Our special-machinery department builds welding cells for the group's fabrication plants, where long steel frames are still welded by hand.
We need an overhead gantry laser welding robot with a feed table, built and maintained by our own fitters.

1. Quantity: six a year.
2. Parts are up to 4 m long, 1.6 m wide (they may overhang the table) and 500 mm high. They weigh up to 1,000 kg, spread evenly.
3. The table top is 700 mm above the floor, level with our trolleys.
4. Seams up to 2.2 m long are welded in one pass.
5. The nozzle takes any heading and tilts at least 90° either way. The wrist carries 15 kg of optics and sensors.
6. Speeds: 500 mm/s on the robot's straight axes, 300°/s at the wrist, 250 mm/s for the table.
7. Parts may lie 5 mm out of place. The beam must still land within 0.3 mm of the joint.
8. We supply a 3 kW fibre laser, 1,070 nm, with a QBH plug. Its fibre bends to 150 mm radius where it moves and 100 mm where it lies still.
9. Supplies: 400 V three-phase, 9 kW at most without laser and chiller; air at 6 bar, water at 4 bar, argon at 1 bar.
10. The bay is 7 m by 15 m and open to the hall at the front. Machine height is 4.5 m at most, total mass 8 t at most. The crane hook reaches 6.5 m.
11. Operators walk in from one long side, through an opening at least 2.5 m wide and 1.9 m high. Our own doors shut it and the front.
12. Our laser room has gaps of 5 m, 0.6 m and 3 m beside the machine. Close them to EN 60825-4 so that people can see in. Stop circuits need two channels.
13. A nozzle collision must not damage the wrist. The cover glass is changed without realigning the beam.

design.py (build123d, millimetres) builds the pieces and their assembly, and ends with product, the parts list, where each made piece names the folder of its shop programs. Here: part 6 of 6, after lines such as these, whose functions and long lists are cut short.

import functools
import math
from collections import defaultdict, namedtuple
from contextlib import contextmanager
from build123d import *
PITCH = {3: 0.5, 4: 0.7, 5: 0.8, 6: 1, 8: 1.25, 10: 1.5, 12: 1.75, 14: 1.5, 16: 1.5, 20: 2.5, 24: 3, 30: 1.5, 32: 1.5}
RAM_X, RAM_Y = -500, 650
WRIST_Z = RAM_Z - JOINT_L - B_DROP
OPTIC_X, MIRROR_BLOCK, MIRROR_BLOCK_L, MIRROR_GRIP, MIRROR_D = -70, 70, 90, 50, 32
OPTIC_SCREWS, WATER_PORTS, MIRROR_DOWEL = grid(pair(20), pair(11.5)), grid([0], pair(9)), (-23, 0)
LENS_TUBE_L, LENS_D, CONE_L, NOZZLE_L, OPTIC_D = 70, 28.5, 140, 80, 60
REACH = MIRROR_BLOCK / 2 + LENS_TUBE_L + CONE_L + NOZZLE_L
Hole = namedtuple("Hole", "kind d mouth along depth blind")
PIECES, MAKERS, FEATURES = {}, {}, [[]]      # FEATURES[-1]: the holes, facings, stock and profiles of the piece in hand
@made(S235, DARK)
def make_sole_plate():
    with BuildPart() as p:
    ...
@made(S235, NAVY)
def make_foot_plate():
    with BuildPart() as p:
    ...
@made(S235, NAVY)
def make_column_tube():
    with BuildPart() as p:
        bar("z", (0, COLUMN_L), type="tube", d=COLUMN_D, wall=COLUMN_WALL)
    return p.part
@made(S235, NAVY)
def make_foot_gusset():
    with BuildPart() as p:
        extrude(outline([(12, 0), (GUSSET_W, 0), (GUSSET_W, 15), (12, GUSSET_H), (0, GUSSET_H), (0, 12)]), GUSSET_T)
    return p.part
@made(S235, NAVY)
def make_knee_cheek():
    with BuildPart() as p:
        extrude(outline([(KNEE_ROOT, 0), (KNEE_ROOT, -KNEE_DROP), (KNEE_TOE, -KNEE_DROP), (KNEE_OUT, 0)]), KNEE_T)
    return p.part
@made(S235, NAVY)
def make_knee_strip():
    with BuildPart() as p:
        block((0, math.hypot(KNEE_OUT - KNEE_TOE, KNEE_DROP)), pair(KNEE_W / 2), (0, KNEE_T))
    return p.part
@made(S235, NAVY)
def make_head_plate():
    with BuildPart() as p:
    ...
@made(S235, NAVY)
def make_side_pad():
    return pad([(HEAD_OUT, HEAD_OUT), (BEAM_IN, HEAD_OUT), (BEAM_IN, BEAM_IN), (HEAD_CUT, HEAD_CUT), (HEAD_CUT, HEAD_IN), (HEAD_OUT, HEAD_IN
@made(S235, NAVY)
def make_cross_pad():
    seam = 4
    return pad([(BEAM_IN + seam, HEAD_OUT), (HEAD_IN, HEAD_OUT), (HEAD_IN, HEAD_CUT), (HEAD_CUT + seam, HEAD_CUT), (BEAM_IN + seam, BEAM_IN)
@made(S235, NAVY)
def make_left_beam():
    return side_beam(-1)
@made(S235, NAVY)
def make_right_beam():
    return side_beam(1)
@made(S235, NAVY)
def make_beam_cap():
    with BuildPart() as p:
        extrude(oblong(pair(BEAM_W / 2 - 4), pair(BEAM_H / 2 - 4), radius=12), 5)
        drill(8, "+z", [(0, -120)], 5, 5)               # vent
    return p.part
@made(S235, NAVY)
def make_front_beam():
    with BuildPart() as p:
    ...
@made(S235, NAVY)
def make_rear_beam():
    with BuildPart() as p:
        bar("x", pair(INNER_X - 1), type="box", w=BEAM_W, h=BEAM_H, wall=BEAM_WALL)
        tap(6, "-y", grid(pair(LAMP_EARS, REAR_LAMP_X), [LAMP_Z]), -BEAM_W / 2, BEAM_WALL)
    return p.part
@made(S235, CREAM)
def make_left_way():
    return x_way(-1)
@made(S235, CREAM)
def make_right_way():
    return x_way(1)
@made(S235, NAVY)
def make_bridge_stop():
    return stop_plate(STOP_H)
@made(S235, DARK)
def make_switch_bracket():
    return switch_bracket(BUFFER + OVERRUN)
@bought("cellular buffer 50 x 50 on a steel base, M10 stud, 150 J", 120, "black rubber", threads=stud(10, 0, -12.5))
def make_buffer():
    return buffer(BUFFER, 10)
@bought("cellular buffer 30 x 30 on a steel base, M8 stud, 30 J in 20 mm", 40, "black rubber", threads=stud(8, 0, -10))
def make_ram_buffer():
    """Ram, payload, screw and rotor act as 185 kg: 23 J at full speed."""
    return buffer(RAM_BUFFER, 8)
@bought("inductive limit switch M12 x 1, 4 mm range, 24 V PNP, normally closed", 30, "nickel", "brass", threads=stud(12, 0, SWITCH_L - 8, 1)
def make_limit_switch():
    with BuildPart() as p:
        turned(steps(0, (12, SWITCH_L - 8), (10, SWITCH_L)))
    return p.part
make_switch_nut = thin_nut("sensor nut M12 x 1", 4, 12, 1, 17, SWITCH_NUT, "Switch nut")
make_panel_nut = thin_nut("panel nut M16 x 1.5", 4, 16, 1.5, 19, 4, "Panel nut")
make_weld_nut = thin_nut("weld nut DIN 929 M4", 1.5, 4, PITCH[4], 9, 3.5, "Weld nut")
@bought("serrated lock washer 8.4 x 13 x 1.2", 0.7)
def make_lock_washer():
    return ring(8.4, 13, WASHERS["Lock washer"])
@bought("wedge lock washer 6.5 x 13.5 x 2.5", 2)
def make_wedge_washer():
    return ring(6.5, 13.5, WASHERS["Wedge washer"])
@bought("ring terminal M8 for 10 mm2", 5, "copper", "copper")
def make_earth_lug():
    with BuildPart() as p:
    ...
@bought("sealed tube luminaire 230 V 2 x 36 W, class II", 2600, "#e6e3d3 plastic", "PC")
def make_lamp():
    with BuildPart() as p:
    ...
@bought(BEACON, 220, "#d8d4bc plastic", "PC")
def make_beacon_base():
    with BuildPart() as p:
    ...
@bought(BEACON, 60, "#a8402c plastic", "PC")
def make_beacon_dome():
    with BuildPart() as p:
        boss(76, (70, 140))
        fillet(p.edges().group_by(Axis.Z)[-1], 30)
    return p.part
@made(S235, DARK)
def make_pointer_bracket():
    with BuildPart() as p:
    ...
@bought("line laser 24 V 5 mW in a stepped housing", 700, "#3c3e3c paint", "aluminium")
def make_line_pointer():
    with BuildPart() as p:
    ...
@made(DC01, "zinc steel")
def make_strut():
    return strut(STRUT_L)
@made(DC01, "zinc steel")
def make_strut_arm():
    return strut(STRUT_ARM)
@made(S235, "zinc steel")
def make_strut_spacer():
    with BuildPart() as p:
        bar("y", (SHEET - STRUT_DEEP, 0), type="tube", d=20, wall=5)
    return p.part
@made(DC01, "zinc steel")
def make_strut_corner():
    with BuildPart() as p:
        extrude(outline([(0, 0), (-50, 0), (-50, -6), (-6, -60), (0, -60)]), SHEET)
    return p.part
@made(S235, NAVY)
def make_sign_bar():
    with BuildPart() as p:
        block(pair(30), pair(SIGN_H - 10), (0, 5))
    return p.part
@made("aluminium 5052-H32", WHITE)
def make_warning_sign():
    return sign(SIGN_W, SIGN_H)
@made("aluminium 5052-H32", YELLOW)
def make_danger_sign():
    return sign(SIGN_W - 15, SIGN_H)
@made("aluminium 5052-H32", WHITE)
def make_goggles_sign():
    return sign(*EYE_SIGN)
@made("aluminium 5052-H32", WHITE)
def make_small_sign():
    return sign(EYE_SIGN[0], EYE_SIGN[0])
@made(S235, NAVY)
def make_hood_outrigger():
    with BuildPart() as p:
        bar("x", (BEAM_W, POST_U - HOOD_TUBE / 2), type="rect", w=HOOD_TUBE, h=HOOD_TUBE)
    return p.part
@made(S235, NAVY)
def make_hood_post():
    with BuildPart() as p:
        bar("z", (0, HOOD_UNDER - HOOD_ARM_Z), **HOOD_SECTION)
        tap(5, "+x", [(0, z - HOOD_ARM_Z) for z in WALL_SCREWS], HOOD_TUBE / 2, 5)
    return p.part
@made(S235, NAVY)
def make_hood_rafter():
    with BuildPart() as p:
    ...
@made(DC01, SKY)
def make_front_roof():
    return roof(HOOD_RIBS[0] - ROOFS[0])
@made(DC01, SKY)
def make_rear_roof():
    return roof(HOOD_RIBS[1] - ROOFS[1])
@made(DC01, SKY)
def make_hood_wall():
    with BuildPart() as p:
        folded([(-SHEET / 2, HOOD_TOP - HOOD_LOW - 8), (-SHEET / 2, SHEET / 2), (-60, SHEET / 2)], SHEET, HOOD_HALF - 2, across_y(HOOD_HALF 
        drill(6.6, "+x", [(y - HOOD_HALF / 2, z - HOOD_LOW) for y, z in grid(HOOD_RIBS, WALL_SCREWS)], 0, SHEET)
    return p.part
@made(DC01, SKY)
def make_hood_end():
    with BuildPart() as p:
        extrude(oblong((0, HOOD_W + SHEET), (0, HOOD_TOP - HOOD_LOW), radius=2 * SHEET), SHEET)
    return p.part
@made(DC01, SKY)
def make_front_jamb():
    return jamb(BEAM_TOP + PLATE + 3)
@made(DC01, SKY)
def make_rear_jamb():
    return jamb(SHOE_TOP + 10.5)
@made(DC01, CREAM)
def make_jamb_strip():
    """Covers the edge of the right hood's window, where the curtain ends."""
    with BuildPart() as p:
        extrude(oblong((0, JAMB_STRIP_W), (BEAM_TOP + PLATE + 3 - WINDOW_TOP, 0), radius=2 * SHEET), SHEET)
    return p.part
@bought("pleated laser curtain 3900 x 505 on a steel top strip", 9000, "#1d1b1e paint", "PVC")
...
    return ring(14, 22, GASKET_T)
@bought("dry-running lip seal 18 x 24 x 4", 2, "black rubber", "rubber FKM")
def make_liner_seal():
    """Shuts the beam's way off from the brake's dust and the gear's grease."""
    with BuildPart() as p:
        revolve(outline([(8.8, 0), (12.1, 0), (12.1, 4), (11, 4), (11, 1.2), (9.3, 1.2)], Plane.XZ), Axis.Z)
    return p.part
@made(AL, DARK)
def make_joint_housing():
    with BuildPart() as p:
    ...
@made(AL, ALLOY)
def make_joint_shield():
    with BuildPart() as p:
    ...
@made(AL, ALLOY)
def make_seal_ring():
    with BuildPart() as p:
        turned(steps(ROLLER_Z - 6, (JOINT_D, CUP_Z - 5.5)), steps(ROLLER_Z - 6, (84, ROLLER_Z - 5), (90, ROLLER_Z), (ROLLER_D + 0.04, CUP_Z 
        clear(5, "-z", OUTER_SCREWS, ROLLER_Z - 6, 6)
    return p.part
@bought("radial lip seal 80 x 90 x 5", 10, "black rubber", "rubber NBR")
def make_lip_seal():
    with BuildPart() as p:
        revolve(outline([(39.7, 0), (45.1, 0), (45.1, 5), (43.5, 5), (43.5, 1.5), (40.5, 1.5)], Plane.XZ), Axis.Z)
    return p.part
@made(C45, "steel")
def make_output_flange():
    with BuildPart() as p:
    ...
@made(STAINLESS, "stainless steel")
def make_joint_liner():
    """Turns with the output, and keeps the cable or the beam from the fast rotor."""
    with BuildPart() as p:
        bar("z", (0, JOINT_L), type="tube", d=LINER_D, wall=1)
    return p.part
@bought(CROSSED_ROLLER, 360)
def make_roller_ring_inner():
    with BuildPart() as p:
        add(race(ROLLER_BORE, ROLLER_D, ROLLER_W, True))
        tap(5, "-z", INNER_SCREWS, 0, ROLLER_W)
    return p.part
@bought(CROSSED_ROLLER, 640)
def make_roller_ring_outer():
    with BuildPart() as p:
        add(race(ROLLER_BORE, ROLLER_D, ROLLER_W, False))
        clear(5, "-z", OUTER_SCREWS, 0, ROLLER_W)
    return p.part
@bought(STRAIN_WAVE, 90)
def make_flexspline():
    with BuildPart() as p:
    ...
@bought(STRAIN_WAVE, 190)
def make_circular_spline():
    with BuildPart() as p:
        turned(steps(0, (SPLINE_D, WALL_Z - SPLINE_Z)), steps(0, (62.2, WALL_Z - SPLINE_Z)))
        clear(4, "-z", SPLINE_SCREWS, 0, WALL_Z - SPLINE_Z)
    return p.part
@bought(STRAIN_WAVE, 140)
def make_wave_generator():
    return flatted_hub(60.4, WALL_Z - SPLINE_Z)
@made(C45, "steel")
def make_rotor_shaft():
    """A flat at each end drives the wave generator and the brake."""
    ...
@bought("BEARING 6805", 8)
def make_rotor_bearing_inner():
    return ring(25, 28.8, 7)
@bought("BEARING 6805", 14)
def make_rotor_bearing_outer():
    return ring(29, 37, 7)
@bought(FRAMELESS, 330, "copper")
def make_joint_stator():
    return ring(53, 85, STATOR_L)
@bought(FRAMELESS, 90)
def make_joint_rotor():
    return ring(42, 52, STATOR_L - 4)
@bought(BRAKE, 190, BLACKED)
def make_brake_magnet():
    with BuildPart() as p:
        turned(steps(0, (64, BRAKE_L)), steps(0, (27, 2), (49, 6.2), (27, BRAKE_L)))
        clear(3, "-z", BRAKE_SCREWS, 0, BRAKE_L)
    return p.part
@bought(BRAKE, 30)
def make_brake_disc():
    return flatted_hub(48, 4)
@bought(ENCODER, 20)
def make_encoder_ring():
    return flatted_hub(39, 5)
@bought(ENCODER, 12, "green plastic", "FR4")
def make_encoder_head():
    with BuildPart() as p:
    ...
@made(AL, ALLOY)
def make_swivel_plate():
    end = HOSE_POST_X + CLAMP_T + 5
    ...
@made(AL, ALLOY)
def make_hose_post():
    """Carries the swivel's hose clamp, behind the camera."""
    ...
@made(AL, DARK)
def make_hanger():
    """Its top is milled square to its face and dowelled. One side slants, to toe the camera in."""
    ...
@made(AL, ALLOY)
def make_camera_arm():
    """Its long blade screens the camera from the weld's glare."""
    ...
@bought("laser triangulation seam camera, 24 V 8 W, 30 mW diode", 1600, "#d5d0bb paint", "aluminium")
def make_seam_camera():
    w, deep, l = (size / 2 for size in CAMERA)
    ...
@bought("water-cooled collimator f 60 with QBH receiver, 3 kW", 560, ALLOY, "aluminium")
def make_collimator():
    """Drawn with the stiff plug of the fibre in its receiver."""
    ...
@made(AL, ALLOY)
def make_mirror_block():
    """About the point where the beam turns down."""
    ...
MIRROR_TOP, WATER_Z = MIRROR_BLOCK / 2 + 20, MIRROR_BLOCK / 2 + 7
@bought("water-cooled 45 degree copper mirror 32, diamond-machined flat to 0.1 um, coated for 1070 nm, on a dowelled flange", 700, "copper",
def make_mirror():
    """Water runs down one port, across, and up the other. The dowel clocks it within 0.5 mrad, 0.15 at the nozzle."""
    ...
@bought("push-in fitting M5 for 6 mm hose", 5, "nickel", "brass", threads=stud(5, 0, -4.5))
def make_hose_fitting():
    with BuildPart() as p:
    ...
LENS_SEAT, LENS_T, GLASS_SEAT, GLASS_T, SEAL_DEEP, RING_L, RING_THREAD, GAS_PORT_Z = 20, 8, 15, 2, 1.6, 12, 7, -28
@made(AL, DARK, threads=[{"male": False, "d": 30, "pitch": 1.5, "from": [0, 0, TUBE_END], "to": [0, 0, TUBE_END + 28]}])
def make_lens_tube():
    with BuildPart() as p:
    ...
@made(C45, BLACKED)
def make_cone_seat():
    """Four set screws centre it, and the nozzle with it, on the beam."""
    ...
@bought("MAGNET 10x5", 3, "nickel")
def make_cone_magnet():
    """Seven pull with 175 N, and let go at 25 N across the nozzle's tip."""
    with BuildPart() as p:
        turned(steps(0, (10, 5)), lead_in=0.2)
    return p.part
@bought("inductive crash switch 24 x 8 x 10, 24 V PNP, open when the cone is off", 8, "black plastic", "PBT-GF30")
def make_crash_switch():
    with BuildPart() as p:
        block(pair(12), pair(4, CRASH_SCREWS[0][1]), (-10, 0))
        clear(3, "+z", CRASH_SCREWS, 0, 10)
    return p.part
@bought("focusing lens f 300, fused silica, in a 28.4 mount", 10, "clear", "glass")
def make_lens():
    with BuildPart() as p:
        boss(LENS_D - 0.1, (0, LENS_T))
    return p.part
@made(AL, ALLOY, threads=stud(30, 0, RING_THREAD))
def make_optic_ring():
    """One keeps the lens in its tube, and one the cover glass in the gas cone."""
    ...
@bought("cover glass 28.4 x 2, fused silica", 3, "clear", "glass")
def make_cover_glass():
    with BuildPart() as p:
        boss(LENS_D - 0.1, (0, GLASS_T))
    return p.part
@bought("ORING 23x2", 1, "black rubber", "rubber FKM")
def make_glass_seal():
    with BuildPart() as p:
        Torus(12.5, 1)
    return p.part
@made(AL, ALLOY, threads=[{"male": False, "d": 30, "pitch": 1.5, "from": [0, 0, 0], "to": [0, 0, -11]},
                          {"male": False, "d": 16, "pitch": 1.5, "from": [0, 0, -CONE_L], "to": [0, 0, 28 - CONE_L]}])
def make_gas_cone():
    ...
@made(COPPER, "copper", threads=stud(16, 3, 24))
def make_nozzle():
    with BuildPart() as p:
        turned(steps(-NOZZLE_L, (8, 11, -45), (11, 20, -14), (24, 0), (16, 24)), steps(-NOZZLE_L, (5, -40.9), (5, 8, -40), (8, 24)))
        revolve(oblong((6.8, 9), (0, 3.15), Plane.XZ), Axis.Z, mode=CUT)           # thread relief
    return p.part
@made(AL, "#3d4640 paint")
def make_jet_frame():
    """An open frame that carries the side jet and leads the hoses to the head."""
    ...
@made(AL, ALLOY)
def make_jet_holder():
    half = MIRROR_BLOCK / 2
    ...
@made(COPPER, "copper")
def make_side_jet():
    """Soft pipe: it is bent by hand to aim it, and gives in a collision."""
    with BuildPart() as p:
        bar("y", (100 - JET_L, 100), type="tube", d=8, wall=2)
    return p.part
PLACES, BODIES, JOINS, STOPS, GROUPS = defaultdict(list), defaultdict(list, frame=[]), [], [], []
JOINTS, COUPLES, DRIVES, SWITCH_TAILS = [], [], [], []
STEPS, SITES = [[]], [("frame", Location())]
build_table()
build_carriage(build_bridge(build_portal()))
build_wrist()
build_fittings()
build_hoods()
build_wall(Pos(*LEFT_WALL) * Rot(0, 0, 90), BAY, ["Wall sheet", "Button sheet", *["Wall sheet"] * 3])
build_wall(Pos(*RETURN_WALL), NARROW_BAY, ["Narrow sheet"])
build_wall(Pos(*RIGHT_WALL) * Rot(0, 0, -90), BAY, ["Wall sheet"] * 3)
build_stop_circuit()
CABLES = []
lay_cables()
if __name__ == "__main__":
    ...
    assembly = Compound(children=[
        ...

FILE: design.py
        *[place * MAKERS["Cap screw M5x30"]() for place in PLACES["Cap screw M5x30"]],  # Cap screw M5x30
        *[place * MAKERS["Cap screw M5x20"]() for place in PLACES["Cap screw M5x20"]],  # Cap screw M5x20
        *[place * MAKERS["Cap screw M3x12"]() for place in PLACES["Cap screw M3x12"]],  # Cap screw M3x12
        *[place * MAKERS["Sunk screw M6x16"]() for place in PLACES["Sunk screw M6x16"]],  # Sunk screw M6x16
        *[place * MAKERS["Cap screw M4x30"]() for place in PLACES["Cap screw M4x30"]],  # Cap screw M4x30
        *[place * MAKERS["Cap screw M4x50"]() for place in PLACES["Cap screw M4x50"]],  # Cap screw M4x50
        *[place * MAKERS["Washer M3"]() for place in PLACES["Washer M3"]],  # Washer M3
        *[place * MAKERS["Set screw M5x10"]() for place in PLACES["Set screw M5x10"]],  # Set screw M5x10
        *[place * MAKERS["Cap screw M3x16"]() for place in PLACES["Cap screw M3x16"]],  # Cap screw M3x16
    ])

    for name, entry in PIECES.items():
        tapped = [hole for hole in MAKERS[name].features if isinstance(hole, Hole) and hole.kind == "tap"]
        if tapped and "bought" in entry:
            entry["threads"] = entry.get("threads", []) + [
                {"male": False, "d": hole.d, "pitch": PITCH[hole.d], "from": hole.mouth, "to": hole.mouth + hole.along * hole.depth} for hole in tapped]
    AXES = ["X bridge", "Y carriage", "Z ram", "C swivel", "B tilt", "table feed"]
    on_beam = lambda y, z: [RAM_X + OPTIC_X, RAM_Y + y, WRIST_Z + z]
    on_floor = lambda name: [f"{name}-{k + 1}" for k in range(len(PLACES[name]))]

    product = {
        "name": "Gantry laser welding robot with feed table",
        "yearly": 6,
        "pieces": PIECES,
        "bodies": BODIES,
        "joins": JOINS,
        "joints": sorted(JOINTS, key=lambda j: AXES.index(j["name"]) if j["name"] in AXES else len(AXES)),
        "stops": STOPS,
        "couples": COUPLES,
        "drives": sorted(DRIVES, key=lambda d: AXES.index(d["joint"])),
        "tools": [{"on": "Nozzle-1", "at": on_beam(0, -REACH), "payload_kg": 15}],
        # Rails, from the control cabinet (left out, with the main switch and a breaker for each rail) to the connector box:
        #   400 V, five servo channels of 3.4 A, 10 A peak, and two of 1.3 A, 2 A peak; 24 V 10 A; 230 V 2 A.
        # X (two), Y, Z and feed motors, with their brakes and encoders: a 400 V channel and its brake output each, on a 12 mm hybrid cable, 4 x 1.5 mm2.
        # C and B motors, with their brakes and encoders: a small 400 V channel and its brake output each, on an 8 mm hybrid cable, 4 x 0.5 mm2,
        #   to the joint's 8 A socket; inside, a lead of 4 x 0.25 mm2 to the stator, and one each to brake and encoder.
        # Carriage board: 24 V and RS-485 on a 6 mm cable; it reads the key switch, which only asks for the air to be let off, and works the air valve.
        # Head board: 24 V and RS-485 from the carriage board; it works the two gas valves and feeds the seam camera.
        # X, Y, Z and table limit switches, beacon and line laser: 24 V inputs and outputs of the cabinet, a cable each. Lamps: 230 V, looped through.
        # Three stop buttons, the door switch and the front doors' loose switches, which aren't drawn: two channels each to the safety controller, which shuts the beam, brakes the axes and drops the drives' contactor.
        #   The crash switch, on a cable of its own, and the break circuit in the fibre's armour do the same.
        # Earth: 10 mm2 from the connector box to a lug on the left beam; bridge, carriage and feed drive by the earth cores of their motor cables.
        # Fibre, shielding gas, air and cooling water take the same way as the motor cables.
        "cables": CABLES,
        "order": STEPS[0],
        "show": [
            {"move": {"Z ram": -230, "B tilt": -14}, "seconds": 0.9},
            {"move": {"X bridge": -1400}, "seconds": 2.8, "steady": True},
            {"move": {"Z ram": 120, "Y carriage": 340, "C swivel": -90, "B tilt": 40}, "seconds": 1.5},
            {"move": {"Z ram": -230, "B tilt": 14}, "seconds": 0.8},
            {"move": {"Y carriage": -340}, "seconds": 1.4, "steady": True},
            {"move": {"Z ram": 0, "X bridge": -700, "Y carriage": 0, "C swivel": 0, "B tilt": 0, "table feed": 350}, "seconds": 1.5},
        ],
        "stands": False,
        # Anchors through their holes hold these to the floor, and aren't drawn
        "mounted": on_floor("Sole plate") + on_floor("Sleeper") + on_floor("Post foot") + ["Pedestal plate-1"],
        "spec": {"grams": 7150000, "volts": 400, "watts": 9000, "mates": [["Ram flange-1", "PCD 125"], ["Foot plate-1", "PCD 480"]],
                 "flows": [{"of": "water", "bar": 4, "bore": 2, "in": on_beam(WATER_PORTS[0][1], MIRROR_TOP + 14), "out": on_beam(WATER_PORTS[1][1], MIRROR_TOP + 14)},
                           {"of": "argon", "bar": 1, "bore": 2, "in": on_beam(OPTIC_D / 2 + 13, GAS_PORT_Z - LENS_TUBE_L - MIRROR_BLOCK / 2), "out": on_beam(0, 2 - REACH)}]},
    }
